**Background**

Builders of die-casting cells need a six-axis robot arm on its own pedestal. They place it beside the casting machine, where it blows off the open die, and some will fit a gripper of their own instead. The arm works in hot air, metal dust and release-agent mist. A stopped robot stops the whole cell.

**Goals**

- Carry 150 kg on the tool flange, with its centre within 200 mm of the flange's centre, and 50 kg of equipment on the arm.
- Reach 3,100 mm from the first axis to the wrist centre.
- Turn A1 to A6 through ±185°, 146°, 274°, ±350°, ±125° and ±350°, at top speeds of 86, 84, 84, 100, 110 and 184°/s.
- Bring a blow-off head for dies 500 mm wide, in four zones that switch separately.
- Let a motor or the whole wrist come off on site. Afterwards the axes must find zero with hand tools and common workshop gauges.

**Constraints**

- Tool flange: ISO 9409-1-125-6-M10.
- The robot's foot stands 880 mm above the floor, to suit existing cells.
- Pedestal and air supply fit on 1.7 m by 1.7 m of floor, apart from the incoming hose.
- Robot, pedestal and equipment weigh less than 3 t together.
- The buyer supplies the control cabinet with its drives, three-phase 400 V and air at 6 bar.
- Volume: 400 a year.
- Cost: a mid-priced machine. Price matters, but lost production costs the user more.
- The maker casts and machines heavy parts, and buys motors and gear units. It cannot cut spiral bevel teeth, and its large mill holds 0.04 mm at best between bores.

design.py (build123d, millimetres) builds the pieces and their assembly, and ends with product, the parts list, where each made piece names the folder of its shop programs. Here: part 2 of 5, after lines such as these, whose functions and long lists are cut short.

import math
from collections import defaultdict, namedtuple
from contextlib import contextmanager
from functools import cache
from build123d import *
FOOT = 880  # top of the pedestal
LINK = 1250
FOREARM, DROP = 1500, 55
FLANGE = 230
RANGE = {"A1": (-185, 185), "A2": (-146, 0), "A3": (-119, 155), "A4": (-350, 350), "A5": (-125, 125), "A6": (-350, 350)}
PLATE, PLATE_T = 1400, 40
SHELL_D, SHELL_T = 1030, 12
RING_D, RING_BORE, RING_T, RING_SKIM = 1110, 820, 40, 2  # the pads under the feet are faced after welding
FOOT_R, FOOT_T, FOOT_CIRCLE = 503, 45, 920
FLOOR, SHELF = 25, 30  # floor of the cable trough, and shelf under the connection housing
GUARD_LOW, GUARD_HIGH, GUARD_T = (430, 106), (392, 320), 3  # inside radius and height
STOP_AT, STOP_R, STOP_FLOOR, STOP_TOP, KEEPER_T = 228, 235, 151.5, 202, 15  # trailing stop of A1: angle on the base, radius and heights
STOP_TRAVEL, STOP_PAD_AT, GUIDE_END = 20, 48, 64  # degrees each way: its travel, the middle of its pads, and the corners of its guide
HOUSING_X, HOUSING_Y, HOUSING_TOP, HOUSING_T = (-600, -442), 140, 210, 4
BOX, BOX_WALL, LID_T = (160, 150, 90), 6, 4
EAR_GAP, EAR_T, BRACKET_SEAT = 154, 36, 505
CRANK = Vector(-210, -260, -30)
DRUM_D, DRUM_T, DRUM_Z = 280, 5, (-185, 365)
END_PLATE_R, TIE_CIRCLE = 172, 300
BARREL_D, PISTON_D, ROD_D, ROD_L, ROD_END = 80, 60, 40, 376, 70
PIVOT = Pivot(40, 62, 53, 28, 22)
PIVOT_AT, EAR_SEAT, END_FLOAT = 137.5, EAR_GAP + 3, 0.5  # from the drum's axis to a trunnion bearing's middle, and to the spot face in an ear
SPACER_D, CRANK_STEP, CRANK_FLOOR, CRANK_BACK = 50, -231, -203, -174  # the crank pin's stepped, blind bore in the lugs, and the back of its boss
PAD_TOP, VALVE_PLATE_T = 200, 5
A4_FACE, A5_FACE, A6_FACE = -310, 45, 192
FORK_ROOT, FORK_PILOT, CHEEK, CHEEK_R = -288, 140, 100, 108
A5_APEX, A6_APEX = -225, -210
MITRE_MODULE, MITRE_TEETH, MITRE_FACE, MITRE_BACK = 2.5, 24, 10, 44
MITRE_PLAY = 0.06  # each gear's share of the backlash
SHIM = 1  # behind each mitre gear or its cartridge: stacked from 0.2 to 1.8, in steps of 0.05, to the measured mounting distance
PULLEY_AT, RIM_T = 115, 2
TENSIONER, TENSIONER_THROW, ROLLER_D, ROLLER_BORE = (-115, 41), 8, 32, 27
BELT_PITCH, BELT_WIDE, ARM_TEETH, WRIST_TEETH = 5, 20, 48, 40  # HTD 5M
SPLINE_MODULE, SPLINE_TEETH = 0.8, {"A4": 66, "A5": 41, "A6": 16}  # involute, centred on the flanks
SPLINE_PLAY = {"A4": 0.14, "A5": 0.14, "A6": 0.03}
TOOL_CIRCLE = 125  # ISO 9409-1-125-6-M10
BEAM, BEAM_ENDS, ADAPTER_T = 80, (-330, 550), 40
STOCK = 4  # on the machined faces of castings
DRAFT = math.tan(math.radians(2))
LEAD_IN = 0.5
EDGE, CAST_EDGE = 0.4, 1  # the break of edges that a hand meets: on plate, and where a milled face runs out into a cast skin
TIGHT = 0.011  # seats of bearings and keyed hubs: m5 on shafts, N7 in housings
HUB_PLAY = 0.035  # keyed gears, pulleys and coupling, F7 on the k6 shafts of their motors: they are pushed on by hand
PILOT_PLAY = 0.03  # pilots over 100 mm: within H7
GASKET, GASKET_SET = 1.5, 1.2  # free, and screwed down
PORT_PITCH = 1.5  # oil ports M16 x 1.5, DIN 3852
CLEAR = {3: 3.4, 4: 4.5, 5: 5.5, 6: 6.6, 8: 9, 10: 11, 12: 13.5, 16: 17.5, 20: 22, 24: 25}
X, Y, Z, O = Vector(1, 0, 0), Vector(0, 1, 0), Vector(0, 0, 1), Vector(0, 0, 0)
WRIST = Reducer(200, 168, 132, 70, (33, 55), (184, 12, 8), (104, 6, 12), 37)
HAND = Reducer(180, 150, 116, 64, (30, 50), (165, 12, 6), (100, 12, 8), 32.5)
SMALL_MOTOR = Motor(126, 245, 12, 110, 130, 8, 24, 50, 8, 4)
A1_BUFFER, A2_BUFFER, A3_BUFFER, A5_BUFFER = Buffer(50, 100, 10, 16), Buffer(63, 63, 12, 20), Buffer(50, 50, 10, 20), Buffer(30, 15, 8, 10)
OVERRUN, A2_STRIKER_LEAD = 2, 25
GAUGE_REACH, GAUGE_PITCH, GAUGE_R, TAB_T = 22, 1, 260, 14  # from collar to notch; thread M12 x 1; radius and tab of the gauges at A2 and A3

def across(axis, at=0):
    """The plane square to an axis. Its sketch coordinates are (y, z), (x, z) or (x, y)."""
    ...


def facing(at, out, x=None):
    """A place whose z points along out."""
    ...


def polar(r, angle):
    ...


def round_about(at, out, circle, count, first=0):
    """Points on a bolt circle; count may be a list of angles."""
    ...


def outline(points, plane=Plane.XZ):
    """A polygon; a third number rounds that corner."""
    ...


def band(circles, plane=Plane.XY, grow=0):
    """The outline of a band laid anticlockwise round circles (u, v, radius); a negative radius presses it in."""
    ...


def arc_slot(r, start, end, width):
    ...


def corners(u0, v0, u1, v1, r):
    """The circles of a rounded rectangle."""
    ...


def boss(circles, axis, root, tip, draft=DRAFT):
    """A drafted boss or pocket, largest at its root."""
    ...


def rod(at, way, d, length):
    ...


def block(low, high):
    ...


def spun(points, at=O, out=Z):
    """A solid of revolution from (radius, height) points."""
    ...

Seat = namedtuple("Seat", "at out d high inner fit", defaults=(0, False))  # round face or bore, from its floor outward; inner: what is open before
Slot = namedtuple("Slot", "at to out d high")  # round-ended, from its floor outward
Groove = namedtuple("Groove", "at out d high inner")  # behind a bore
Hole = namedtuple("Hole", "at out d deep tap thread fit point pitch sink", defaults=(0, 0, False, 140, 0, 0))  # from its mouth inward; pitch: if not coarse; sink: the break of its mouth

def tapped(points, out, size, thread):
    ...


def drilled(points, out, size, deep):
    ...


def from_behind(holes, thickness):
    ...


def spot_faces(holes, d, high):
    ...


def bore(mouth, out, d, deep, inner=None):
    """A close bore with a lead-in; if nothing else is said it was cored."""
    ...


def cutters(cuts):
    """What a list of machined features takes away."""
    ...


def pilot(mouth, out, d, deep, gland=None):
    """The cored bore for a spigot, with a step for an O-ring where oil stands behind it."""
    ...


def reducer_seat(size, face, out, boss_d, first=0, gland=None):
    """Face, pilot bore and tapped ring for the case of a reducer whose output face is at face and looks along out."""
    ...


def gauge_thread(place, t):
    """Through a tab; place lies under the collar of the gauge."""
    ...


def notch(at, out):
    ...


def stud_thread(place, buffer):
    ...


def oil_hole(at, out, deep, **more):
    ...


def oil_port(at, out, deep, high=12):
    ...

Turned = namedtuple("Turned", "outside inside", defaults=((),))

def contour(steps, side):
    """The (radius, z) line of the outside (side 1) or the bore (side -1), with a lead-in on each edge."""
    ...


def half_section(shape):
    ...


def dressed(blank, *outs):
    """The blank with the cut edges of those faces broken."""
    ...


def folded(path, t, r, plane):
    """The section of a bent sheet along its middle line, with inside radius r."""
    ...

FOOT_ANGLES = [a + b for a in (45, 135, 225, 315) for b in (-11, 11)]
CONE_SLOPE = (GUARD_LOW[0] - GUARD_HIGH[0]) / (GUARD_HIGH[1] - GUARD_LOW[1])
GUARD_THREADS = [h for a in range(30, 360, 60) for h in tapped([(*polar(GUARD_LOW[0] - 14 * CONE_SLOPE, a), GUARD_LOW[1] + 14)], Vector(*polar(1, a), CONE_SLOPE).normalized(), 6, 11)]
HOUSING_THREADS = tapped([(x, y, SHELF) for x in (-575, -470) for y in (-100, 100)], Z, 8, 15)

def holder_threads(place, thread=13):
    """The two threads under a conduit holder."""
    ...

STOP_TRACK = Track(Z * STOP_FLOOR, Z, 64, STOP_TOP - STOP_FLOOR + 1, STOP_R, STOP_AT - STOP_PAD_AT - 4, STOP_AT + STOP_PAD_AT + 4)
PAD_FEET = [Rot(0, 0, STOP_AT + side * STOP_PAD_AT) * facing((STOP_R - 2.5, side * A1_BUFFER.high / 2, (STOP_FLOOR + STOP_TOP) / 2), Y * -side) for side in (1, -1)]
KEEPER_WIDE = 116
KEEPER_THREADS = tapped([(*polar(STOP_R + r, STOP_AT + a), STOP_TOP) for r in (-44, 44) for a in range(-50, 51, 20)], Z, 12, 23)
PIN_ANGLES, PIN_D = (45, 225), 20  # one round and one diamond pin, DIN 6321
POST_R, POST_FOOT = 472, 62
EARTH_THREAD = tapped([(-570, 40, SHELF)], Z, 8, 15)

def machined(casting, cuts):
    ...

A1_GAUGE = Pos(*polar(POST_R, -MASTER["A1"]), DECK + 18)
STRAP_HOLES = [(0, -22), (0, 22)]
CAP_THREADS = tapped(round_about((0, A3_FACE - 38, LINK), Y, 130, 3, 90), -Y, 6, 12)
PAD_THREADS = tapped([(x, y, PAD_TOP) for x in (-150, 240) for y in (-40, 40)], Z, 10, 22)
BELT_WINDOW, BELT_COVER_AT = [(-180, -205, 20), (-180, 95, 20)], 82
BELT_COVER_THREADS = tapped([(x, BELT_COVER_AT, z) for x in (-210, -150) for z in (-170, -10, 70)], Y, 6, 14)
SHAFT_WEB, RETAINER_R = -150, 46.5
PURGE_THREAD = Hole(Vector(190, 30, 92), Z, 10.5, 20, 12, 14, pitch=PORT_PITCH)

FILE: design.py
# Wrist fork, its covers and the swivel housing: x along the forearm, or along A6, from the wrist centre

CHEEK_SHAPE = [(0, 0, CHEEK_R), (A5_APEX, 0, 60)]
CARTRIDGE_D, CARTRIDGE_CIRCLE = 70, 81
CARTRIDGES = {"A5 cross": (A5_APEX, Y), "A6 cross": (A6_APEX, -Y), "A6 pivot": (0, -Y)}
FORK_RING = (168, [a + b for a in (90, 270) for b in (-24, -8, 8, 24)])
FORK_WASHER = (10.5, 20, 10)  # bore, outside, height: 183 MPa on the casting at 40 kN, and 26 mm of grip
FORK_DOWEL = Hole(Vector(FORK_ROOT, -FORK_RING[0] / 2), -X, 12, 18, fit=True)
SUPPORT_AT, SUPPORT_SEAL = -70, (70, 100, 8)  # end of the swivel's bearing boss, and the shaft seal in it
INNER_CHEEKS = (SUPPORT_AT - 3, 50)
FORK_HOLES = drilled(round_about(X * (FORK_ROOT + 16), X, *FORK_RING), X, 10, 22)
COVER_POINTS = [*(polar(WRIST.case_ring[0] / 2, a) for a in (0, 60, 120, 240, 300)), (-160, 60), (-160, -60)]
FORK_PLUGS = [oil_port(X * -215 + side * 63, side, 28, 4) for side in (Z, -Z)]  # filler and drain
SWIVEL_R, SWIVEL_CORNER, SUPPORT_R = 76, (108, 66, 18), 62
SWIVEL_FLANK = math.degrees(math.atan2(SWIVEL_CORNER[1], SWIVEL_CORNER[0]) + math.acos((SWIVEL_R - SWIVEL_CORNER[2]) / math.hypot(*SWIVEL_CORNER[:2])))
NOSE_TURN, NOSE_OFF = RANGE["A5"][1] + OVERRUN + SWIVEL_FLANK, SWIVEL_R - 0.5 + A5_BUFFER.high  # the two faces in the root of the gap that the swivel's flanks run toward
A5_STOPS = [Rot(0, side * NOSE_TURN, 0) * facing((NOSE_OFF, y, side * 98), -X) for side in (1, -1) for y in (-29, 29)]
NOSE_THREADS = [stud_thread(foot, A5_BUFFER) for foot in A5_STOPS]
A5_GAUGE = Pos(0, -58, SUPPORT_R + GAUGE_REACH)
KEY_HOLE = Hole(Vector(FORK_ROOT, 0, -WRIST.case_ring[0] / 2), -X, 8, 46)  # turned over each screw of the A4 reducer, it lets the wrist come off whole
TENSIONERS = [facing(side * CHEEK, side) * Pos(*TENSIONER) for side in (Y, -Y)]
FORK_CUTS = [Seat(X * FORK_ROOT, -X, 204, STOCK + 1, 76), bore(X * FORK_ROOT, -X, FORK_PILOT, 6, 76), bore(X * (A6_APEX + MITRE_BACK), -X, 32 - TIGHT, 9 + SHIM, 0), Seat(X * (A6_APEX + MITRE_BACK + SHIM + 11), -X, 26, 3),
             *from_behind(FORK_HOLES, 16), KEY_HOLE, FORK_DOWEL, *(Slot(side * 66 + Vector(FORK_ROOT + 26, -46), side * 66 + Vector(FORK_ROOT + 26, 46), side, 20, 34) for side in (Z, -Z)),
             *(Slot(side * CHEEK + X * -215, side * CHEEK, side, 230, STOCK + 1) for side in (Y, -Y)),
             Seat(Y * (A5_FACE + WRIST.flange[0]), Y, WRIST.outside + 1, 22, 160), *pilot(Y * (A5_FACE + WRIST.flange[0]), Y, WRIST.body, 30),
             *tapped(round_about(Y * (A5_FACE + WRIST.flange[0]), Y, *WRIST.case_ring[:2], 15), Y, 8, 20),
             *(c for x, side in CARTRIDGES.values() for c in (bore(X * x + side * CHEEK, side, CARTRIDGE_D, 58 if x else CHEEK + INNER_CHEEKS[0] + 2), *tapped(round_about(X * x + side * CHEEK, side, CARTRIDGE_CIRCLE, 4, 45), side, 5, 14))),
             *tapped([(u, -CHEEK, v) for u, v in COVER_POINTS], -Y, 6, 15), *tapped([(u, CHEEK, v) for u, v in COVER_POINTS[5:]], Y, 6, 15),
             *(h for place in TENSIONERS for h in tapped([place.position], place.z_axis.direction, 6, 16)), *FORK_PLUGS[0], *FORK_PLUGS[1], Seat(A5_GAUGE.position, Z, 24, 30), gauge_thread(A5_GAUGE, 15)]


@cache
def fork_casting():
    nose = [((NOSE_OFF - abs(z) * math.sin(math.radians(NOSE_TURN))) / math.cos(math.radians(NOSE_TURN)), z, r) for z, r in ((32, 10), (0, 2), (-32, 10))]
    gap = [(150, -150), (150, 150), (-268, 150), (-268, 65.5, 4), (-166, 65.5, 10), *nose, (-166, -65.5, 10), (-268, -65.5, 4), (-268, -150)]
    with BuildPart() as solid:
        for side in (1, -1):
            add(boss([(u, v, r + 3.5) for u, v, r in CHEEK_SHAPE[:1]] + [(A5_APEX + 2, 0, 63.5)], "y", 0, side * (CHEEK + 3)))
        add(spun([(0, FORK_ROOT - STOCK), (98, FORK_ROOT - STOCK + 1), (98, FORK_ROOT + 24, 10), (76, -215, 60), (70, -170), (0, -170)], O, X))
    with BuildPart() as room:
        extrude(outline(gap, across("y", INNER_CHEEKS[0])), INNER_CHEEKS[1] - INNER_CHEEKS[0], dir=Y)
        add(block((CHEEK_R - 1, -CHEEK - 3, -50), (130, CHEEK + 3, 50)))  # flats to stand on while the root is milled
        add([Rot(0, side * (RANGE["A5"][1] + past * OVERRUN), 0) * rod(X * 110, X, 189, 62) for side in (1, -1) for past in (-4, 3)])  # room for the swivel housing while the buffers give
        add(boss(corners(-16, A5_GAUGE.position.Z - 15, 16, A5_GAUGE.position.Z + 3, 4), "y", INNER_CHEEKS[0] - 1, -47, 0), mode=Mode.SUBTRACT)
        add([rod(X * (A6_APEX + MITRE_BACK), -X, 80, 190), rod(Y * 40, Y, WRIST.body - 2 * STOCK, 100), *(rod(X * x, side, CARTRIDGE_D - 2 * STOCK, 140) for x, side in CARTRIDGES.values())])
        add([rod(X * x, side, 74, 44) for x, side in CARTRIDGES.values() if x] + [spun([(0, 64), (28, 64, 8), (31, 140), (0, 140)], X * -141, Y)])
    return solid.part, room.part


@cache
def make_wrist_fork():
    return machined(fork_casting(), FORK_CUTS + NOSE_THREADS)


COVER_HIGH, ROLLER_SWEEP = 56, TENSIONER_THROW + ROLLER_D / 2
COVER_HOLES = drilled([(u, v, 18) for u, v in COVER_POINTS], Z, 6, 24)
COVER_CUTS = [Slot((-215, 0, 0), O, -Z, 230, STOCK), *from_behind(COVER_HOLES, 18), *spot_faces(COVER_HOLES, 12, 40)]


@cache
def cover_casting():
    """A domed shell over the belt."""
    with BuildPart() as solid:
        loft([band([(0, 0, CHEEK_R - a), (A5_APEX, 0, 60 - b)], across("z", z)) for z, a, b in ((-3, 0, 0), (20, 3, 1.5), (42, 16, 7), (COVER_HIGH, 44, 20))])
    with BuildPart() as room:
        revolve(outline([(0, -10), (86, -10), (85, 16), (72, 22), (62, 34), (0, 34)]), Axis.Z)
        add(spun([(0, -10), (49, -10), (48, 16), (0, 16)], X * A5_APEX).fuse(spun([(0, -10), (49, -10), (48, 16), (0, 16)], X * A6_APEX)))
        add(boss([(0, 0, 41), (A5_APEX, 0, 41)], "z", -10, COVER_HIGH - 6))
        add(spun([(0, -10), (ROLLER_SWEEP + 4, -10), (ROLLER_SWEEP + 2, 44, 5), (0, 44)], Vector(*TENSIONER)))
    return solid.part, room.part


@cache
def make_cheek_cover():
    return machined(cover_casting(), COVER_CUTS)


A6_SEAT = A6_FACE - HAND.flange[1]
SWIVEL_RING = (WRIST.output_ring[0], [a + b for a in (60, 180, 300) for b in (-22, 22)])
SWIVEL_PLUGS = [oil_port(X * x + side * r, side, r - 32) for x, r in ((92, 80), (28, 74)) for side in (Z, -Z)]  # filler and drain of the reducer's room and of the mitre gears'
SWIVEL_CUTS = [*reducer_seat(HAND, X * A6_FACE, X, 190, 15), bore(X * 77, X, 72 - TIGHT, 17, 66),
               Seat(Y * (A5_FACE + 2), Y, 176, STOCK + 1), bore(Y * (A5_FACE + 2), Y, WRIST.carrier + PILOT_PLAY, 2, 0), *tapped(round_about(Y * A5_FACE, Y, *SWIVEL_RING), Y, 12, 24),
               Seat(Y * SUPPORT_AT, -Y, 130, STOCK + 1, 84), bore(Y * SUPPORT_AT, -Y, 100 - TIGHT, SUPPORT_SEAL[2] + 17), notch(A5_GAUGE.position - Z * GAUGE_REACH, Z),
               *(c for port in SWIVEL_PLUGS for c in port)]


@cache
def swivel_casting():
    x, z, r = SWIVEL_CORNER
    with BuildPart() as solid:
        for side in (1, -1):
            add(boss([(0, 0, SWIVEL_R), (x, -z, r), (x, z, r)], "y", 0, side * 45))
        add([boss([(0, 0, 73)], "y", 40, A5_FACE + 2 + STOCK), boss([(0, 0, SUPPORT_R)], "y", -40, SUPPORT_AT - STOCK)])
        add(spun([(0, 112), (84, 114, 6), (92, 124, 6), (92, A6_SEAT + STOCK - 1), (0, A6_SEAT + STOCK)], O, X))
    with BuildPart() as room:
        add(spun([(0, 0), (36, 0), (36, 52), (33, 55), (33, 77), (37, 77), (37, 123), (71, 123), (71, 200), (0, 200)], O, X))
        add(spun([(0, -110), (46, -110), (46, -20), (38, 0), (38, 30, 10), (0, 30)], O, Y))
    return solid.part, room.part


@cache
def make_swivel_housing():
    return machined(swivel_casting(), SWIVEL_CUTS)


# Boxes on the connection housing: z from the back of the box to its lid

LID_POINTS = [(x, y) for x in (-70, 70) for y in (-65, 65)]
BOARD_POINTS, BOARD_AT = [(x, y) for x in (-52, 52) for y in (-21, 53)], 20
BOX_HOLES = drilled([(x, y, BOX_WALL) for x in (-52, 52) for y in (-42, 20)], Z, 4, 10)
BOX_WINDOW = (0, -42)
BOARD_THREADS = tapped([(*p, BOARD_AT) for p in BOARD_POINTS], Z, 3, 8)
BOX_CUTS = [Seat(Z * BOX[2], Z, 230, STOCK, 120), *tapped([(*p, BOX[2]) for p in LID_POINTS], Z, 5, 12), Seat((*BOX_WINDOW, -0.5), Z, 44, BOX_WALL + 1)]


@cache
def box_casting():
    w, h, top = BOX[0] / 2, BOX[1] / 2, BOX[2] + 3
    with BuildPart() as solid:
        add(boss(corners(-w, -h, w, h, 10), "z", top, 0, DRAFT / 2))
    with BuildPart() as room:
        add(boss(corners(-w + BOX_WALL, -h + BOX_WALL, w - BOX_WALL, h - BOX_WALL, 6), "z", top + 10, BOX_WALL, DRAFT / 2))
        add([boss([(*p, 10)], "z", 0, top + 11, DRAFT / 2) for p in LID_POINTS] + [boss([(*p, 4)], "z", 0, BOARD_AT) for p in BOARD_POINTS], mode=Mode.SUBTRACT)
    return solid.part, room.part


@cache
def make_connection_box():
    return machined(box_casting(), BOX_CUTS + BOX_HOLES + BOARD_THREADS)


# Turned pieces

def turned(shape, cuts=(), more=()):
    with BuildPart() as piece:
        revolve(half_section(shape), Axis.Z)
        if cuts or more:
            add([*cutters(cuts), *more], mode=Mode.SUBTRACT)
    return piece.part


KEY = (6, 4, 16)  # DIN 6885-3, half of its height in the shaft; one size for shafts from 15 to 25


def keyseat(d, z):
    run = (KEY[2] - KEY[0]) / 2
    return Slot(Vector(d / 2 - KEY[1] / 2, 0, z - run), Vector(d / 2 - KEY[1] / 2, 0, z + run), X, KEY[0], KEY[1] / 2 + 0.5)


Keyway = namedtuple("Keyway", "w to")
KEYWAYS = {15: Keyway(6, 9.8), 20: Keyway(6, 12.3), 24: Keyway(8.02, 15.3), 25: Keyway(6, 14.8), 38: Keyway(10.02, 22.3)}


def keyway(d, start=-1, end=100):
    return block((0, -KEYWAYS[d].w / 2, start), (KEYWAYS[d].to, KEYWAYS[d].w / 2, end))


def gap_flank(module, teeth, radii, shift=0, backlash=0):
    """Points (along, across) on one flank of an involute tooth gap."""
    pitch_r, pressure = module * teeth / 2, math.radians(20)
    involute = lambda a: math.tan(a) - a
    half = (module * (math.pi / 2 - 2 * shift * math.tan(pressure)) + backlash) / 2 / pitch_r
    return [polar(r, math.degrees(half - involute(pressure) + involute(math.acos(min(1, pitch_r * math.cos(pressure) / r))))) for r in radii]


ARM_PULLEY_D, WRIST_PULLEY_D = (round(n * BELT_PITCH / math.pi - 1.14, 2) for n in (ARM_TEETH, WRIST_TEETH))
SPLINE_D = {axis: SPLINE_MODULE * (teeth + 2) for axis, teeth in SPLINE_TEETH.items()}
SPLINE_L, RUN_OUT, NOSE = {"A4": 32, "A5": 26, "A6": 20}, 9, 2  # of three lengths, so that they enter one after the other


FLANK_LEVELS = (-1.25, -0.8, -0.3, 0.4, 1.1)  # in modules from the pitch circle


def spline_outline(axis, play=0):
    teeth = SPLINE_TEETH[axis]
    flank = gap_flank(SPLINE_MODULE, teeth, [SPLINE_MODULE * (teeth / 2 + h) for h in FLANK_LEVELS], backlash=play)
    return [tuple(Vector(u, v).rotate(Axis.Z, 360 * k / teeth))[:2] for k in range(teeth) for u, v in [(u, -v) for u, v in flank[::-1]] + flank]


def spline(axis, start, end, play=0):
    """Curved flanks between flat roots and tips."""
    points, count = [(*p, start) for p in spline_outline(axis, play)], len(FLANK_LEVELS)
    flanks = [points[k:k + count] for k in range(0, len(points), count)]
    edges = [e for flank, after in zip(flanks, flanks[1:] + flanks[:1]) for e in (Edge.make_spline(flank), Edge.make_line(flank[-1], after[0]))]
    return Solid.extrude(Face(Wire(edges)), Z * (end - start))


def spline_gaps(axis, start):
    return disc(SPLINE_D[axis] + 1, start, start + SPLINE_L[axis]) - spline(axis, start, start + SPLINE_L[axis], SPLINE_PLAY[axis])


def neck(axis, start):
    """The groove that the hob runs out into: diameter, start and end."""
    return SPLINE_D[axis] - 3.8, start, start + RUN_OUT


def ring_groove(d, start, end):
    return disc(d + 20, start, end, d)


RING_SEAT, RING_WIDE, RING_TIGHT = 65, 2 * RIM_T + BELT_WIDE + 1, 0.07  # the toothed rings are shrunk on
SEAT_CLOSES = 0.045  # the most that the ring closes the bearing seat under it: the seat is bored so much over, and the bearing is bonded in
A4_PULLEY = Turned([(RING_SEAT + RING_TIGHT, 29), (60 + TIGHT, 49), (SPLINE_D["A4"], 90, NOSE)], [(58 + SEAT_CLOSES, 7), (54, 33), (47 - TIGHT, 40), (44.5, 90)])
A5_PULLEY = Turned([(RING_SEAT + RING_TIGHT, RING_WIDE), (49, 26), (45 + TIGHT, 47), (39, 59), (35 + TIGHT, 66), (SPLINE_D["A5"], 101, NOSE)], [(39, 40), (22, 101)])
COUPLING = Turned([(38, 50), (18, 52), (SPLINE_D["A6"], 81, NOSE)], [(SMALL_MOTOR.shaft + HUB_PLAY, 46), (0, 81)])
HUBS = {"A4": A4_PULLEY, "A5": A5_PULLEY, "A6": COUPLING}
HUB_NECKS = {axis: neck(axis, hub.outside[-2][1]) for axis, hub in HUBS.items()}
# Lip seals run on hardened, plunge-ground lands (diameter, start, end), a little under the bearings that pass over them
HOLLOW_LAND, CROSS_LAND = (24.92, 43, 55), (24.92, 69, 81)
HOLLOW_SHAFT = Turned([(SPLINE_D["A5"], SPLINE_L["A5"], NOSE), (28, 35), (25 + TIGHT, HOLLOW_LAND[2]), (24.6, 183), (25 + TIGHT, 219)], [(24 - TIGHT, 5), (22, 12), (16, 219)])
A5_HUB = Turned([(25, 1), (47 + RING_TIGHT, 9)], [(12, 9)])
# The covers close the input side of the A4 and A5 reducers; each holds a shaft seal and the bearing of the input gear
COVER_AT, COVER_ROOM, COVER_TOP = 57, 9.5, 15.5
INPUT_COVERS = {axis: Turned([(154.03, COVER_TOP), (nose, end)], [(142, COVER_ROOM), (seal, end - wide), (seat - TIGHT, end)])
                for axis, nose, end, seal, seat, wide in (("A4", 84, 28, 70, 72, 9), ("A5", 45, 30, 32, 37, 13))}


def grease_port(at, out, deep):
    return Hole(Vector(at), out, 7, deep, 8, min(deep - 0.5, 10), point=118, pitch=1)


GREASE_PORTS = {"A4": [], "A5": [grease_port((0, y, COVER_TOP), Z, 9) for y in (-56, 56)]}  # those of A4 are in its flange
CROSS_SHAFT = Turned([(25 + TIGHT, 34), (30, 40), (25.3, CROSS_LAND[2]), (20 + TIGHT, 118)], [(0, 118)])
CARTRIDGE = Turned([(CARTRIDGE_D - 0.02, CHEEK - MITRE_BACK + SHIM, 2), (92, 64), (56, 71)], [(47 - TIGHT, 12), (41, 15), (33, 50), (37, 59), (42 - TIGHT, 71)])
CARTRIDGE_GLAND = (66.9, 46, 48.65)  # for an O-ring
COUPLING_CUTS = [Slot(Vector(10, 0, -5), Vector(10, 0, 41), X, 8, 10)]
PULLEY_SET_SCREW, COUPLING_SET_SCREW = tapped([(0, 22, 8)], Y, 6, 13), tapped([(0, 19, 20)], Y, 6, 10)
HOLLOW_SHAFT_CUTS = [keyseat(25, 208)]
CROSS_SHAFT_CUTS = [keyseat(25, 11), keyseat(20, 106), *tapped([Z * 118], Z, 6, 13)]
CARTRIDGE_HOLES = drilled(round_about(Z * 64, Z, CARTRIDGE_CIRCLE, 4, 45), Z, 5, 12)


def splined_hub(axis, cuts=()):
    return turned(HUBS[axis], cuts, [ring_groove(*HUB_NECKS[axis]), spline_gaps(axis, HUB_NECKS[axis][2])])


@cache
def make_a4_pulley():
    return splined_hub("A4")


@cache
def make_a5_pulley():
    return splined_hub("A5")


@cache
def make_a6_coupling():
    return splined_hub("A6", COUPLING_CUTS + COUPLING_SET_SCREW)


@cache
def make_a5_hollow_shaft():
    return turned(HOLLOW_SHAFT, HOLLOW_SHAFT_CUTS, [spline_gaps("A5", 0), ring_groove(*HOLLOW_LAND)])


@cache
def make_a5_input_hub():
    return turned(A5_HUB, more=[spline("A6", -1, 10)])


@cache
def make_a4_input_cover():
    return turned(INPUT_COVERS["A4"])


@cache
def make_a5_input_cover():
    return turned(INPUT_COVERS["A5"], GREASE_PORTS["A5"])


@cache
def make_cross_shaft():
    return turned(CROSS_SHAFT, CROSS_SHAFT_CUTS, [ring_groove(*CROSS_LAND)])


@cache
def make_bearing_cartridge():
    return turned(CARTRIDGE, CARTRIDGE_HOLES, [ring_groove(*CARTRIDGE_GLAND)])


@cache
def make_cartridge_shim():
    return plate([(0, 0, CARTRIDGE.outside[1][0] / 2)], SHIM, [(0, 0, CARTRIDGE_D + 1), *((h.at.X, h.at.Y, h.d) for h in CARTRIDGE_HOLES)])


# Mitre gears: the apex is the origin. Straight teeth
CONE = MITRE_MODULE * MITRE_TEETH / math.sqrt(2)


def on_back_cone(along, side=0):
    rise = along - CONE
    return Vector((CONE + rise) / math.sqrt(2), side, (CONE - rise) / math.sqrt(2))


MITRE_FLANK = [on_back_cone(u, max(v, 1.18)) for u, v in gap_flank(MITRE_MODULE, MITRE_TEETH * math.sqrt(2), [CONE + h * MITRE_MODULE for h in (-1.2, -0.6, 0.2, 1.2)], backlash=MITRE_PLAY)]
HEEL, HEEL_FOOT = on_back_cone(CONE + MITRE_MODULE), on_back_cone(CONE - 8)
TOE = HEEL * (1 - MITRE_FACE / CONE)
MITRE_BLANK = [(TOE.X, TOE.Z), (HEEL.X - 0.3, HEEL.Z - 0.27), (HEEL.X - 0.3, HEEL.Z + 0.3), (HEEL_FOOT.X, HEEL_FOOT.Z), (HEEL_FOOT.X, MITRE_BACK - 1.5), (HEEL_FOOT.X - LEAD_IN, MITRE_BACK - 1)]


def mitre_contours(d):
    hub = d / 2 + 2.5
    return [*MITRE_BLANK, (hub, MITRE_BACK - 1), (hub, MITRE_BACK)], [(r, z + TOE.Z) for r, z in contour([(d, MITRE_BACK - TOE.Z)], -1)]


def mitre(d):
    outside, inside = mitre_contours(d)
    gap = [*MITRE_FLANK, *(Vector(p.X, -p.Y, p.Z) for p in MITRE_FLANK[::-1])]
    with BuildPart() as piece:
        revolve(outline(outside + inside[::-1]), Axis.Z)
        with PolarLocations(0, MITRE_TEETH):
            add(Solid.make_loft([Wire.make_polygon([p * f for p in gap]) for f in (0.62, 1.1)], True), mode=Mode.SUBTRACT)
        add(keyway(round(d)), mode=Mode.SUBTRACT)
    return piece.part


@cache
def make_mitre_gear():
    return mitre(25)


@cache
def make_a6_mitre_gear():
    return mitre(15)


A4_FLANGE = Turned([(150, 9), (196, 25), (FORK_PILOT - PILOT_PLAY, 30), (60, 44 - SHIM)], [(WRIST.carrier, 3), (41, 32 - SHIM), (47 - TIGHT, 44 - SHIM)])
A4_FLANGE_HOLES = drilled(round_about(Z * 18, Z, *WRIST.output_ring[:2]), Z, 12, 20)
A4_FLANGE_CUTS = [*spot_faces(A4_FLANGE_HOLES, 20, 13), *A4_FLANGE_HOLES, *tapped(round_about(Z * 25, Z, *FORK_RING), Z, 10, 20), Hole(Vector(0, KEY_HOLE.at.Z, 25), Z, KEY_HOLE.d, 18)]
A4_DOWEL = FORK_DOWEL._replace(at=Vector(FORK_DOWEL.at.Y, 0, 25), out=Z)
# Filler and drain of the A4 reducer: from the flange's rim into two of the holes that run through the carrier
A4_PORT_ANGLES = SWIVEL_RING[1][::3]
A4_PORTS = [grease_port((*polar(A4_FLANGE.outside[1][0] / 2, a), 17), Vector(*polar(1, a)), 48) for a in A4_PORT_ANGLES]
A4_GREASE_WAYS = [Hole(Vector(*polar(SWIVEL_RING[0] / 2, a), 3), -Z, 6, 15, point=118) for a in A4_PORT_ANGLES]
BRACKET_REACH = 44  # from the flange of the A4 or A6 reducer to its gauge
A4_NOTCH = notch((0, A4_FLANGE.outside[1][0] / 2, BRACKET_REACH - WRIST.flange[0] + 3), Y)
TOOL_FACE = FLANGE - A6_FACE + 3
TOOL_FLANGE = Turned([(146, 11), (160, TOOL_FACE)], [(HAND.carrier, 3), (40, TOOL_FACE - 8), (80, TOOL_FACE)])  # ISO 9409-1-125-6-M10: 160 h8, 80 H7, dowel 10 H7
TOOL_FLANGE_HOLES = drilled(round_about(Z * 20, Z, *HAND.output_ring[:2], 15), Z, 8, 23)
TOOL_FLANGE_CUTS = [*spot_faces(TOOL_FLANGE_HOLES, 14, TOOL_FACE - 19), *TOOL_FLANGE_HOLES, *tapped(round_about(Z * TOOL_FACE, Z, TOOL_CIRCLE, 6, 30), Z, 10, 17),
                    Hole(Vector(TOOL_CIRCLE / 2, 0, TOOL_FACE), Z, 10, 13, fit=True)]
A6_NOTCH = notch((0, -TOOL_FLANGE.outside[1][0] / 2, BRACKET_REACH - HAND.flange[0] + 3), -Y)
ADAPTER = Turned([(79.96, 5), (160, 5 + ADAPTER_T)], [(30, 5 + ADAPTER_T)])
ADAPTER_HOLES = drilled(round_about(Z * 20, Z, TOOL_CIRCLE, 6, 30), Z, 10, 20)
BEAM_SCREWS = (-35, 35)
ADAPTER_CUTS = [*spot_faces(ADAPTER_HOLES, 18, 26), *ADAPTER_HOLES, *tapped([(0, y, 5 + ADAPTER_T) for y in BEAM_SCREWS], Z, 10, 23), Hole(Vector(TOOL_CIRCLE / 2, 0, 5), -Z, 10.2, 13)]
STOP_PIN = Turned([(40.06, 49), (44, 92)], [(0, 92)])
GAUGE, GAUGE_NECK = Turned([(12, 15), (22, 21), (17, 37)], [(0, 37)]), (10.4, 12.35, 15)
GAUGE_BORES = [Hole(Z * 37, Z, 5, 38, fit=True), Hole(Z * 37, Z, 8, 21, fit=True)]  # the upper one takes the 8 mm stem of a dial gauge, DIN 878
FEELER, FEELER_GROOVE = Turned([(4.97, 31, 2), (7.5, 33)], [(0, 33)]), (4, 4.3, 6.3)
JOURNAL_L = EAR_GAP - PIVOT_AT + PIVOT.inner_wide / 2 + 0.5
TRUNNION_PIN = Turned([(PIVOT.d - 0.02, JOURNAL_L + 3), (PIVOT.d + 0.035, JOURNAL_L + EAR_T), (76, JOURNAL_L + EAR_T + 4)], [(0, JOURNAL_L + EAR_T + 4)])
PULLER_THREAD = tapped([Z * TRUNNION_PIN.outside[-1][1]], Z, 16, 24)  # shut by a flush screw
TRUNNION_SPACER, CRANK_SPACER = (Turned([(SPACER_D - 0.2, t)], [(PIVOT.d + 0.2, t)]) for t in (EAR_SEAT - PIVOT_AT - PIVOT.inner_wide / 2 - END_FLOAT, CRANK_STEP - CRANK.Y - PIVOT.inner_wide / 2))
BOSS_D, BOSS_L, BOSS_END = 80, 33, PIVOT_AT + PIVOT.outer_wide / 2 + 0.5
TRUNNION_BOSS = Turned([(BOSS_D - 0.2, BOSS_L)], [(0, BOSS_L)])
BOSS_CUTS = [Seat(Z * 5, Z, 50, BOSS_L - 4), Seat(Z * 6, Z, 56, BOSS_L - 5, 50), bore(Z * BOSS_L, Z, PIVOT.outside - 0.02, PIVOT.outer_wide + 0.5, 56)]  # in line, on the welded drum
CRANK_PIN_END = CRANK_FLOOR - 2
CRANK_PIN = Turned([(PIVOT.d - 0.02, CRANK_PIN_END - CRANK.Y + PIVOT.inner_wide / 2), (SPACER_D - 0.02, 137), (58, 143)], [(CLEAR[16], 135), (26, 143)])
CRANK_PIN_CUTS = tapped([Z * CRANK_PIN.inside[0][1]], Z, 20, 20)  # for a puller
PISTON = Turned([(PISTON_D - 0.4, 60)], [(32, 8), (21, 44), (ROD_D + 0.02, 60)])  # centred on the ground rod; z = 0 is its air side
PISTON_RINGS = [("Piston wiper", (52, 5, 9.2)), ("Guide ring", (57, 14, 23.7)), ("Piston seal", (49, 31, 35.2)), ("Guide ring", (57, 44, 53.7))]  # the seal's groove to ISO 7425-1


@cache
def make_a4_flange():
    return turned(A4_FLANGE, [*A4_FLANGE_CUTS, A4_DOWEL, A4_NOTCH, *A4_PORTS, *A4_GREASE_WAYS])


@cache
def make_tool_flange():
    return turned(TOOL_FLANGE, [*TOOL_FLANGE_CUTS, A6_NOTCH])


@cache
def make_tool_adapter():
    return turned(ADAPTER, ADAPTER_CUTS)


@cache
def make_gauge_cartridge():
    return turned(GAUGE, GAUGE_BORES, [ring_groove(*GAUGE_NECK)])


@cache
def make_feeler_pin():
    return turned(FEELER, more=[ring_groove(*FEELER_GROOVE)])

@cache
def make_trunnion_pin():
    return turned(TRUNNION_PIN, PULLER_THREAD)


@cache
def make_trunnion_spacer():
    return turned(TRUNNION_SPACER)


@cache
def make_crank_spacer():
    return turned(CRANK_SPACER)


@cache
def make_trunnion_boss():
    return turned(TRUNNION_BOSS, BOSS_CUTS)


@cache
def make_crank_pin():
    return turned(CRANK_PIN, CRANK_PIN_CUTS)


@cache
def make_piston():
    return turned(PISTON, more=[ring_groove(*groove) for _, groove in PISTON_RINGS])


# Sawn pieces: z along the stock

Stock = namedtuple("Stock", "d wall length")
SHAFT_ENDS = {"A4": (-121, FOREARM - 400), "A5": (-130, FOREARM - 440), "A6": (-159, FOREARM - 476)}
# The tubes run at 3,300 rpm at most. That of A4 whirls at 6,500 rpm; that of A6 leans on that of A5 at mid-span, and the two whirl at 4,100
DRIVE_TUBES = {axis: Stock(d, wall, SHAFT_ENDS[axis][1] - SHAFT_ENDS[axis][0]) for axis, d, wall in (("A4", 60, 4), ("A5", 42.4, 5.2), ("A6", 18, 3))}
# The bearing between them has turned seats: a sleeve that is bonded to the inner tube, and a ring that two O-rings centre in the outer tube's drawn bore
MID_SPAN = 440
STEADY_SLEEVE, STEADY_RING = Turned([(22, 16), (20 + TIGHT, 20)]), Turned([(31.4, 16)], [(27 - TIGHT, 4), (25.4, 16)])
STEADY_BORE = [((DRIVE_TUBES["A6"].d + 0.15) / 2 + lead, z) for lead, z in ((LEAD_IN, 0), (0, LEAD_IN), (0, STEADY_SLEEVE.outside[-1][1]))]
STEADY_GLANDS = [(28.9, z, z + 2.65) for z in (5, 11.5)]
A6_SHAFT, A6_SHAFT_END, A6_NECK = Stock(15 + TIGHT, 0, 338.5 + SHIM), -496, neck("A6", SPLINE_L["A6"])
A6_SHAFT_STEPS = Turned([(SPLINE_D["A6"], A6_NECK[2], NOSE), (A6_SHAFT.d, A6_SHAFT.length)], [(0, A6_SHAFT.length)])
A6_SHAFT_CUTS = [keyseat(A6_SHAFT.d, 319)]
A6_LAND = (A6_SHAFT.d, 35, 47)  # hardened and plunge-ground for its lip seal
ZERO_POST = Stock(25, 0, A1_GAUGE.position.Z - GAUGE_REACH - POST_FOOT)
ZERO_POST_HOLES = [*tapped([O], -Z, 12, 20), notch(Z * ZERO_POST.length, Z)]
CABLE_RAIL = (30, 15, 2, 150)  # width, height, wall, length
DRUM = Stock(DRUM_D, DRUM_T, DRUM_Z[1] - DRUM_Z[0])
DRUM_CUTS = [Seat(side * 124 - Z * DRUM_Z[0], side, BOSS_D, 17) for side in (Y, -Y)]
BARREL = Stock(BARREL_D, (BARREL_D - PISTON_D) / 2, 350)
SEAL_LEAD = (2, 2 / math.tan(math.radians(30)))  # depth and length of the lead-ins for the piston's and the rod's seals
PISTON_ROD = [(ROD_D / 2 - SEAL_LEAD[0], 0), (ROD_D / 2, SEAL_LEAD[1]), (ROD_D / 2, ROD_L - SEAL_LEAD[1]), (ROD_D / 2 - SEAL_LEAD[0], ROD_L)]
PISTON_ROD_CUTS = [*tapped([O], -Z, 20, 30), *tapped([Z * ROD_L], Z, 24, 38)]
POST, TANK_STAND = (50, 50, 3, 300), (90, 120, 5, 140)  # width, height, wall, length
BEAM_L = BEAM_ENDS[1] - BEAM_ENDS[0]
MODULES_Y, TOOL_CLAMP_Y = (-130, 130, 290, 450), 370
BEAM_THREADS = tapped([(0, -BEAM / 2, TOOL_CLAMP_Y - BEAM_ENDS[0])], -Y, 8, 16)
BEAM_HOLES = drilled([(0, BEAM / 2, y - BEAM_ENDS[0]) for y in BEAM_SCREWS], Y, 10, BEAM + 3)
MODULE_HOLES = drilled([(0, -BEAM / 2, y + dy - BEAM_ENDS[0]) for y in MODULES_Y for dy in (-18, 18)], -Y, 10, BEAM + 3)


def sawn(stock, cuts=()):
    with BuildPart() as piece:
        with BuildSketch():
            Circle(stock.d / 2)
            if stock.wall:
                Circle(stock.d / 2 - stock.wall, mode=Mode.SUBTRACT)
        extrude(amount=stock.length)
        if cuts:
            add(cutters(cuts), mode=Mode.SUBTRACT)
    return piece.part


def drive_tube(axis):
    """Drawn tube with a spline in each end, greased."""
    tube, deep = DRIVE_TUBES[axis], SPLINE_L[axis] + 0.5
    with BuildPart() as piece:
        add(sawn(tube))
        add([spline(axis, 0, deep), spline(axis, tube.length - deep, tube.length)], mode=Mode.SUBTRACT)
    return piece.part


@cache
def make_a4_drive_tube():
    return drive_tube("A4")


@cache
def make_a5_drive_tube():
    return drive_tube("A5")


@cache
def make_a6_drive_tube():
    return drive_tube("A6")


@cache
def make_steady_sleeve():
    return turned(STEADY_SLEEVE, more=[spun([(0, 0), *STEADY_BORE, (0, STEADY_BORE[-1][1])])])


@cache
def make_steady_ring():
    return turned(STEADY_RING, more=[ring_groove(*gland) for gland in STEADY_GLANDS])


@cache
def make_a6_shaft():
    with BuildPart() as piece:
        add(turned(A6_SHAFT_STEPS, more=[ring_groove(*A6_NECK), spline_gaps("A6", 0)]))
        add(disc(A6_SHAFT.d, A6_NECK[2], A6_SHAFT.length))
        add(cutters(A6_SHAFT_CUTS), mode=Mode.SUBTRACT)
    return piece.part


@cache
def make_zero_post():
    return sawn(ZERO_POST, ZERO_POST_HOLES)


@cache
def make_cable_rail():
    w, h, wall, length = CABLE_RAIL
    with BuildPart() as piece:
        with BuildSketch():
            Rectangle(w, h, align=(Align.CENTER, Align.MIN))
            with Locations((0, wall)):
                Rectangle(w - 2 * wall, h, align=(Align.CENTER, Align.MIN), mode=Mode.SUBTRACT)
        extrude(amount=length)
    return piece.part


@cache
def make_balancer_drum():
    return sawn(DRUM, DRUM_CUTS)


@cache
def make_balancer_barrel():
    deep, long = SEAL_LEAD
    with BuildPart() as piece:
        add(sawn(BARREL))
        add(Solid.make_cone(PISTON_D / 2 + deep, PISTON_D / 2, long), mode=Mode.SUBTRACT)
    return piece.part


@cache
def make_piston_rod():
    with BuildPart() as piece:
        revolve(outline([(0, 0), *PISTON_ROD, (0, ROD_L)]), Axis.Z)
        add(cutters(PISTON_ROD_CUTS), mode=Mode.SUBTRACT)
    return piece.part


@cache
def make_stop_pin():
    return turned(STOP_PIN)


def hollow_section(w, h, wall, length):
    with BuildPart() as piece:
        with BuildSketch():
            RectangleRounded(w, h, 2 * wall)
            RectangleRounded(w - 2 * wall, h - 2 * wall, wall, mode=Mode.SUBTRACT)
        extrude(amount=length)
    return piece.part


@cache
def make_post():
    return hollow_section(*POST)


@cache
def make_receiver_stand():
    return hollow_section(*TANK_STAND)


def beam_profile():
    """An 80 mm profile with two T-slots a side and four chambers."""
    h = BEAM / 2
    side = [(-h + 2, -h), *((x + u, -h + v) for x in (-20, 20) for u, v in ((-5, 0), (-4, 1), (-4, 4), (-7, 4), (-5, 11), (5, 11), (7, 4), (4, 4), (4, 1), (5, 0))), (h - 2, -h)]
    quarter = lambda points, k: [((u, v), (-v, u), (-u, -v), (v, -u))[k] for u, v in points]
    return [p for k in range(4) for p in quarter(side, k)], [quarter([(8, 8), (26, 8), (26, 26), (8, 26)], k) for k in range(4)]


@cache
def beam_blank():
    rim, chambers = beam_profile()
    with BuildPart() as piece:
        with BuildSketch():
            Polygon(*rim, align=None)
            for chamber in chambers:
                Polygon(*chamber, align=None, mode=Mode.SUBTRACT)
        extrude(amount=BEAM_L)
    return piece.part


@cache
def make_tool_beam():
    return machined((dressed(beam_blank(), Z, -Z), None), BEAM_HOLES + MODULE_HOLES + BEAM_THREADS)


# Plate and sheet

def plate(circles, t, holes=(), cuts=()):
    """A flat piece on z = 0; holes are (x, y, diameter)."""
    with BuildPart() as piece:
        with BuildSketch():
            add(band(circles)) if len(circles) > 1 else Circle(circles[0][2])
            for x, y, d in holes:
                with Locations((x, y)):
                    Circle(d / 2, mode=Mode.SUBTRACT)
        extrude(amount=t)
        if cuts:
            add(cutters(cuts), mode=Mode.SUBTRACT)
    return piece.part


FLOOR_SHAPE = corners(-PLATE / 2, -PLATE / 2, PLATE / 2, PLATE / 2, 10)
ANCHOR_HOLES = [Hole(Vector(x, y) * (PLATE / 2 - 50) + Z * PLATE_T, Z, CLEAR[24], PLATE_T + 2, sink=LEAD_IN) for x in (-1, 0, 1) for y in (-1, 0, 1) if x or y]
RING_THREADS = tapped(round_about(Z * (RING_T - RING_SKIM), Z, FOOT_CIRCLE, FOOT_ANGLES), Z, 24, RING_T + 7)
RING_PADS = spot_faces(RING_THREADS, 90, RING_SKIM + 0.5)
RING_PIN_HOLES = [Hole(p, Z, 12, 22, fit=True) for p in round_about(Z * RING_T, Z, FOOT_CIRCLE, PIN_ANGLES)]
SHELL_HIGH, SEAM_AT, SEAM_GAP = FOOT - PLATE_T - RING_T + RING_SKIM, -80, 3  # the root gap of its butt weld
END_SHAPE = [(*polar(END_PLATE_R - 24, 60 * k), 22) for k in range(6)]
REAR_T, FRONT_T, RECESS = 12, 40, 3
TIE_POINTS = [polar(TIE_CIRCLE / 2, 120 * k) for k in range(3)]
ACCUMULATOR_THREADS = [oil_hole((0, y, RECESS), -Z, 20) for y in (-87, 87)]
GALLERY = [oil_hole(side * 147 + Z * 21, side, 117, point=118) for side in (Y, -Y)]
GALLERY_FACES = spot_faces(GALLERY, 28, 4)
DIAL_THREAD = Hole(Vector(0, -112, FRONT_T), Z, 10.5, 16, 12, 11, pitch=PORT_PITCH)
ROD_GLAND, WIPER_SEAT = Groove(Z * 31.3, -Z, 48, 6.3, ROD_D), bore(Z * FRONT_T, Z, 50, 5, ROD_D)  # ISO 5597 and ISO 6195
REAR_PLATE_CUTS = [Seat(Z * (REAR_T - RECESS), Z, DRUM_D + 0.6, RECESS + 0.5)]
FRONT_PLATE_CUTS = [Seat(Z * RECESS, -Z, DRUM_D + 0.6, RECESS + 0.5), bore(Z * RECESS, -Z, BARREL_D + 0.1, 4, 0),
                    bore(Z * (RECESS + 4), -Z, 44, 12, 0), bore(Z * (RECESS + 16), -Z, ROD_D + 0.2, 21.5, 0), ROD_GLAND, WIPER_SEAT,
                    *(Hole(Vector(0, y, RECESS + 4), -Z, 5, 14) for y in (-27.5, 27.5)), *ACCUMULATOR_THREADS]
TIE_HOLES = drilled([(*p, 0) for p in TIE_POINTS], -Z, 16, FRONT_T + 1)


@cache
def make_floor_plate():
    return machined((dressed(plate(FLOOR_SHAPE, PLATE_T), Z), None), ANCHOR_HOLES)


@cache
def make_pedestal_shell():
    with BuildPart() as piece:
        add(sawn(Stock(SHELL_D, SHELL_T, SHELL_HIGH)))
        add(block((-SEAM_GAP, 0, 0), (0, SHELL_D, SHELL_HIGH)), mode=Mode.SUBTRACT)
        chamfer([e for e in piece.faces().filter_by(GeomType.PLANE).edges() if math.hypot((e @ 0.5).X, (e @ 0.5).Y) > SHELL_D / 2 - 1], EDGE)
    return piece.part


@cache
def make_pedestal_ring():
    with BuildPart() as piece:
        add(plate([(0, 0, RING_D / 2)], RING_T, [(0, 0, RING_BORE)]))
        chamfer(piece.edges().filter_by(GeomType.CIRCLE), EDGE)
        add(cutters(RING_PADS + RING_THREADS + RING_PIN_HOLES), mode=Mode.SUBTRACT)
    return piece.part


REAR_PLATE_HOLES = [(*p, CLEAR[16]) for p in TIE_POINTS]
VENT_THREAD = Hole(X * 105, -Z, 10.5, REAR_T + 2, 12, REAR_T, pitch=PORT_PITCH)


@cache
def make_balancer_rear_plate():
    return machined((dressed(plate(END_SHAPE, REAR_T, REAR_PLATE_HOLES), Z, -Z), None), [*REAR_PLATE_CUTS, VENT_THREAD])


@cache
def make_balancer_front_plate():
    return machined((dressed(plate(END_SHAPE, FRONT_T), Z, -Z), None), FRONT_PLATE_CUTS + TIE_HOLES + GALLERY_FACES + GALLERY + [DIAL_THREAD])


@cache
def make_lifting_lug():
    return plate([(-22, 2, 2), (22, 2, 2), (0, 58, 25)], 8, [(0, 58, 28)])


PANEL_SHAPE, PANEL_T, PANEL_HOLES = corners(-60, 0, 60, 540, 4), 8, [(0, z, 9) for z in (200, 480)]


@cache
def make_service_panel():
    return dressed(plate(PANEL_SHAPE, PANEL_T, PANEL_HOLES), Z, -Z)


@cache
def make_box_lid():
    return plate(corners(-BOX[0] / 2, -BOX[1] / 2, BOX[0] / 2, BOX[1] / 2, 10), LID_T, [(*p, CLEAR[5]) for p in LID_POINTS])


@cache
def make_lid_gasket():
    w, h = BOX[0] / 2, BOX[1] / 2
    with BuildPart() as piece:
        add(plate(corners(-w, -h, w, h, 10), GASKET, [(*p, CLEAR[5]) for p in LID_POINTS]))
        extrude(band(corners(BOX_WALL - w, BOX_WALL - h, w - BOX_WALL, h - BOX_WALL, 30)), GASKET, mode=Mode.SUBTRACT)
    return piece.part


SOCKET_AT, SOCKET_POINTS = Pos(0, -34, LID_T) * Rot(0, 0, 90), [(x, y) for x in (-16, 16) for y in (-65, 65)]  # heavy-duty housing, size 24 B
SOCKET_THREADS = tapped([(SOCKET_AT * Pos(*p)).position for p in SOCKET_POINTS], Z, 4, 6)
EARTH_STUD, SOCKET_EARTH = Vector(-45, 35, LID_T), Vector(0, 50, -12)  # in the lid, and on the socket's frame


@cache
def socket_lid_blank():
    with BuildPart() as piece:
        add(make_box_lid())
        add([SOCKET_AT * boss(corners(-17.5, -56, 17.5, 56, 3), "z", -LID_T - 1, 1, 0), rod(EARTH_STUD, -Z, 5, LID_T)], mode=Mode.SUBTRACT)
    return piece.part


@cache
def make_socket_lid():
    return machined((socket_lid_blank(), None), SOCKET_THREADS)


BELT_COVER_T = 3


def belt_plate(t):
    return plate([(u, -v, r + 19) for u, v, r in BELT_WINDOW], t, [(h.at.X, -h.at.Z, CLEAR[6]) for h in BELT_COVER_THREADS])


@cache
def make_belt_cover():
    return dressed(belt_plate(BELT_COVER_T), Z)


@cache
def make_belt_cover_gasket():
    with BuildPart() as piece:
        add(belt_plate(GASKET))
        extrude(band([(u, -v, r) for u, v, r in BELT_WINDOW]), GASKET, dir=Z, mode=Mode.SUBTRACT)
    return piece.part


@cache
def make_elbow_cap():
    return plate([(0, 0, 84)], 3, [(h.at.X, h.at.Z - LINK, CLEAR[6]) for h in CAP_THREADS])


@cache
def make_pulley_flange():
    return plate([(0, 0, 35)], 2, [(0, 0, CLEAR[6])])


@cache
def make_bearing_retainer():
    return plate([(RETAINER_R, 0, 4), (0, 0, 44), (-RETAINER_R, 0, 4), (0, 0, 44)], 1.5, [(0, 0, 73), *((x, 0, CLEAR[4]) for x in (-RETAINER_R, RETAINER_R))])


@cache
def make_stop_keeper():
    with BuildPart() as piece:
        with BuildSketch():
            add(arc_slot(STOP_R, STOP_TRACK.start, STOP_TRACK.end, KEEPER_WIDE))
            add(arc_slot(STOP_R, STOP_AT - STOP_TRAVEL - 8, STOP_AT + STOP_TRAVEL + 8, STOP_PIN.outside[1][0] + 3), mode=Mode.SUBTRACT)
            with Locations([tuple(h.at)[:2] for h in KEEPER_THREADS]):
                Circle(CLEAR[12] / 2, mode=Mode.SUBTRACT)
        extrude(amount=KEEPER_T)
    return piece.part


STOP_T, STOP_WIDE = 49.5, STOP_TRACK.d - 1  # milled on top and flanks: 1 under the keeper, 0.5 a side in the track
STOP_BORE = bore((*polar(STOP_R, STOP_AT), STOP_T), Z, 40, STOP_T + 0.5, 0)


@cache
def stop_blank(wide, thick):
    """Each end lies flat on its pad at the end of the travel."""
    with BuildPart() as piece:
        extrude(arc_slot(STOP_R, STOP_AT - STOP_TRAVEL, STOP_AT + STOP_TRAVEL, wide), thick)
        for foot, side in zip(PAD_FEET, (1, -1)):
            split(bisect_by=Plane(Rot(0, 0, -side * STOP_TRAVEL) * foot * Pos(0, 0, A1_BUFFER.high)))
    return piece.part


@cache
def make_trailing_stop():
    return machined((stop_blank(STOP_WIDE, STOP_T), None), [STOP_BORE])


STRAP_T, STRAP_TILT = 4, 28


@cache
def make_lower_hose_strap():
    return plate(corners(-16, -50, 72, 50, 8), STRAP_T, [*((*p, 9) for p in STRAP_HOLES), (58, -35, 9), (58, 35, 9)])


HOSE_BRACKET_ANGLES, WRIST_CLAMP = (-45, -15, 15, 45), 190


@cache
def make_hose_bracket():
    holes = [*((*polar(HAND.case_ring[0] / 2, a), CLEAR[6]) for a in HOSE_BRACKET_ANGLES), (WRIST_CLAMP, 0, CLEAR[8])]
    return plate([(60, -60, 12), (WRIST_CLAMP, 0, 16), (60, 60, 12)], STRAP_T, [(0, 0, HAND.body + 1), *holes])


STRAP_LEG = Pos(40, 0, STRAP_T / 2) * Rot(0, -STRAP_TILT, 0) * Pos(50, 0, STRAP_T / 2)
Fold = namedtuple("Fold", "path t r axis")
UPPER_FOLD = Fold([(-16, STRAP_T / 2), (40, STRAP_T / 2), (40 + polar(66, STRAP_TILT)[0], STRAP_T / 2 + polar(66, STRAP_TILT)[1])], STRAP_T, 5, "y")
HOUSING_FOLD = Fold([(side * y, z) for side in (-1, 1) for y, z in [(HOUSING_Y - 36, HOUSING_TOP - 2), (HOUSING_Y - 2, HOUSING_TOP - 2), (HOUSING_Y - 2, SHELF + 2)][::-side]], HOUSING_T, 5, "x")
HOOD_FOLD = Fold([(HOUSING_X[1], HOUSING_TOP + 1.5), (HOUSING_X[0] - 4.5, HOUSING_TOP + 1.5), (HOUSING_X[0] - 4.5, SHELF)], 3, 3, "y")
VALVE_TOP, WING_Y = PAD_TOP + VALVE_PLATE_T, 150
VALVE_FOLD = Fold([(-104, PAD_TOP + VALVE_PLATE_T / 2), (WING_Y + VALVE_PLATE_T / 2, PAD_TOP + VALVE_PLATE_T / 2), (WING_Y + VALVE_PLATE_T / 2, -150)], VALVE_PLATE_T, 6, "x")
BOX_PLACES = {side: facing((sum(HOUSING_X) / 2, side * HOUSING_Y, 122), Y * side, X * -side) for side in (-1, 1)}
BOX_THREADS = [h for side, place in BOX_PLACES.items() for h in tapped([(place * Pos(p.at.X, p.at.Y)).position for p in BOX_HOLES], Y * side, 4, 6)]
HOOD_THREADS = tapped([(x, y, HOUSING_TOP) for x in (-575, -465) for y in (-116, 116)], Z, 4, 6)
INLETS = {name: Vector(HOUSING_X[0] - 6, y, 130) for name, y in (("data", -75), ("control", 0), ("air", 75))}
TERMINAL_POINTS = [(x, z) for x in (-395, -275) for z in (-120, 120)]
VALVE_THREADS = tapped([(x, y, VALVE_TOP) for x in (-296, 16) for y in (-50, 50)], Z, 5, 7)
REGULATOR_POINTS = [(-365, y) for y in (-45, 5)]
ARM_HOLDERS = {name: Pos(x, y, VALVE_TOP) * Rot(0, 0, turn) for name, x, y, turn in (("cable", 302, -10, 25), ("air", 402, -10, 25), ("tool", 475, 82, -50))}
CLAMP_POINTS = [(130, 112), (-50, 112)]


def bent(fold, start, end):
    return Solid.extrude(folded(fold.path, fold.t, fold.r, across(fold.axis, start)).face(), across(fold.axis, end).origin - across(fold.axis, start).origin)


def through(points, way, d, t=10):
    return [rod(Vector(p) - way * t, way, d, 2 * t) for p in points]


@cache
def make_upper_hose_strap():
    with BuildPart() as piece:
        add(bent(UPPER_FOLD, -50, 50))
        add(through([(*p, 0) for p in STRAP_HOLES], Z, 9) + through([(STRAP_LEG * Pos(0, y)).position for y in (-35, 35)], STRAP_LEG.z_axis.direction, 9), mode=Mode.SUBTRACT)
    return piece.part


# Gauge brackets: on two screws of a reducer's flange, x outward and z toward the output
BRACKET_TOPS = {WRIST: A4_NOTCH.at.Y + GAUGE_REACH, HAND: GAUGE_REACH - A6_NOTCH.at.Y}
GAUGE_FOLDS = {size: Fold([(size.body / 2 - 6, STRAP_T / 2), (top - STRAP_T / 2, STRAP_T / 2), (top - STRAP_T / 2, BRACKET_REACH + 12)], STRAP_T, 5, "y") for size, top in BRACKET_TOPS.items()}
BRACKET_GAUGES = {size: facing((top, 0, BRACKET_REACH), X) for size, top in BRACKET_TOPS.items()}


def bracket(size):
    circle, _, screw = size.case_ring
    with BuildPart() as piece:
        add(bent(GAUGE_FOLDS[size], -33, 33))
        add([disc(size.body + 1, -1, STRAP_T + 1), *through(round_about(O, Z, circle, (-15, 15)), Z, CLEAR[screw]), *through([BRACKET_GAUGES[size].position], X, 12.4)], mode=Mode.SUBTRACT)
    return piece.part


@cache
def make_a4_gauge_bracket():
    return bracket(WRIST)


@cache
def make_a6_gauge_bracket():
    return bracket(HAND)


@cache
def housing_blank():
    with BuildPart() as piece:
        add(bent(HOUSING_FOLD, *HOUSING_X))
        add(through([h.at for h in HOUSING_THREADS + EARTH_THREAD], Z, 9) + through([(place * Pos(*BOX_WINDOW)).position for place in BOX_PLACES.values()], Y, 46), mode=Mode.SUBTRACT)
    return piece.part


@cache
def make_connection_housing():
    return machined((housing_blank(), None), BOX_THREADS + HOOD_THREADS)


@cache
def make_connection_hood():
    with BuildPart() as piece:
        add(bent(HOOD_FOLD, -HOUSING_Y, HOUSING_Y))
        add(through([h.at for h in HOOD_THREADS], Z, 5.3) + through([INLETS["data"], INLETS["control"]], X, 25.5) + through([INLETS["air"]], X, 20.5), mode=Mode.SUBTRACT)
    return piece.part


@cache
def valve_plate_blank():
    holders = [h.at for place in ARM_HOLDERS.values() for h in holder_threads(place)]
    with BuildPart() as piece:
        add(bent(VALVE_FOLD, -425, 515))
        add(boss(corners(-250, 128, 600, 300, 5), "z", -200, 300, 0), mode=Mode.SUBTRACT)
        add(through([(PURGE_THREAD.at.X, PURGE_THREAD.at.Y, PAD_TOP)], Z, 24) + through([h.at for h in PAD_THREADS], Z, 11) + through(holders + [(*p, PAD_TOP) for p in REGULATOR_POINTS + CLAMP_POINTS], Z, 9), mode=Mode.SUBTRACT)
        add(through([(x, WING_Y, z) for x, z in TERMINAL_POINTS], Y, 9), mode=Mode.SUBTRACT)
    return piece.part


@cache
def make_valve_plate():
    return machined((dressed(valve_plate_blank(), Z, -Z, Y, -Y), None), VALVE_THREADS)


RAIL_D, RAIL_R, RAIL_PATH = 14, 25, [(-410, 0), (-410, 200), (385, 152), (385, 0)]


@cache
def make_guard_rail():
    with BuildPart() as piece:
        with BuildLine(Plane.XZ):
            FilletPolyline(*RAIL_PATH, radius=RAIL_R)
        with BuildSketch(Pos(RAIL_PATH[0][0], 0)):
            Circle(RAIL_D / 2)
        sweep()
    return piece.part


GUARD_GAP = 0.2  # degrees at each end of a half
GUARD_HOLES = [Hole(h.at + h.out * GUARD_T, h.out, 8, 6) for h in GUARD_THREADS[:3]]


@cache
def make_cable_guard():
    """One of two halves, which come off sideways to open the cable trough."""
    (r0, z0), (r1, z1) = GUARD_LOW, GUARD_HIGH
    dr = GUARD_T / math.hypot(1, CONE_SLOPE)
    with BuildPart() as piece:
        revolve(Rot(0, 0, GUARD_GAP) * outline([(r0, z0), (r0 + dr, z0 + CONE_SLOPE * dr), (r1 + dr, z1 + CONE_SLOPE * dr), (r1, z1)]), Axis.Z, 180 - 2 * GUARD_GAP)
        add(cutters([h._replace(at=h.at + h.out) for h in GUARD_HOLES]), mode=Mode.SUBTRACT)
    return piece.part


BOARD, BOARD_R = (-57, -26, 57, 58), 2
BOARD_SOCKETS = [*((x, y) for y in (34, 48) for x in (-33, -6, 21)), (44, 41)]


@cache
def make_resolver_board():
    return plate(corners(*BOARD, BOARD_R), 1.6, [(*p, 3.2) for p in BOARD_POINTS])


# Bought units and standard parts

CAP_HEAD = {3: 5.5, 4: 7, 5: 8.5, 6: 10, 8: 13, 10: 16, 12: 18, 16: 24, 20: 30}
CAP_KEY = {3: 2.5, 4: 3, 5: 4, 6: 5, 8: 6, 10: 8, 12: 10, 16: 14, 20: 17}
NUTS = {5: (8, 4.7), 8: (13, 6.8), 12: (17, 6), 16: (24, 14.8), 20: (26, 5), 25: (30, 5)}
BEARINGS = {"6002": (15, 20.4, 32, 9), "6004": (20, 27, 42, 12), "6005": (25, 32, 47, 12), "6207": (35, 47, 72, 17), "6802": (15, 17.9, 24, 5), "6805": (25, 28.8, 37, 7),
            "6807": (35, 39, 47, 7), "6809": (45, 49.2, 58, 7), "6812": (60, 66, 78, 10), "6914": (70, 80, 100, 16),
            "6704": (20, 22.2, 27, 4), "6811": (55, 60.5, 72, 9), "3904": (20, 25, 37, 13)}  # bore, inner ring, outside, width


def hexagon(af, start, end):
    return Solid.extrude(Face(Wire.make_polygon([(*polar(af / math.sqrt(3), 60 * k), start) for k in range(6)])), Z * (end - start))


def disc(d, start, end, inside=0):
    whole = rod(Z * start, Z, d, end - start)
    return whole - rod(Z * start, Z, inside, end - start) if inside else whole


def unit(solids, hollows=()):
    with BuildPart() as part:
        add(list(solids))
        if hollows:
            add(list(hollows), mode=Mode.SUBTRACT)
    return part.part


@cache
def make_cap_screw(d, length):
    return unit([disc(d, -length, 0), spun([(0, 0), (CAP_HEAD[d] / 2, 0), (CAP_HEAD[d] / 2, 0.9 * d), (CAP_HEAD[d] / 2 - 0.09 * d, d), (0, d)])], [hexagon(CAP_KEY[d], 0.45 * d, d)])


@cache
def make_button_screw():
    return unit([disc(6, -12, 0), spun([(0, 0), (5.25, 0), (5.25, 0.5), (4.2, 2.1), (2.5, 3.3), (0, 3.3)])], [hexagon(4, 1, 3.3)])


@cache
def make_set_screw(d, length):
    return unit([disc(d, -length, 0)], [hexagon(d / 2, -0.4 * d, 0)])


@cache
def make_foot_bolt():
    return unit([disc(24, -80, 0), hexagon(36, 0, 15)])


@cache
def make_nut(d):
    return unit([hexagon(NUTS[d][0], 0, NUTS[d][1])], [disc(d, 0, 20)])


@cache
def make_ring(inside, outside, width, play=0):
    return unit([disc(outside, 0, width, inside + play)])


@cache
def make_dowel(d, length):
    return unit([spun([(0, 0), (0.4 * d, 0), (d / 2, 0.1 * d), (d / 2, length - 0.1 * d), (0.4 * d, length), (0, length)])])
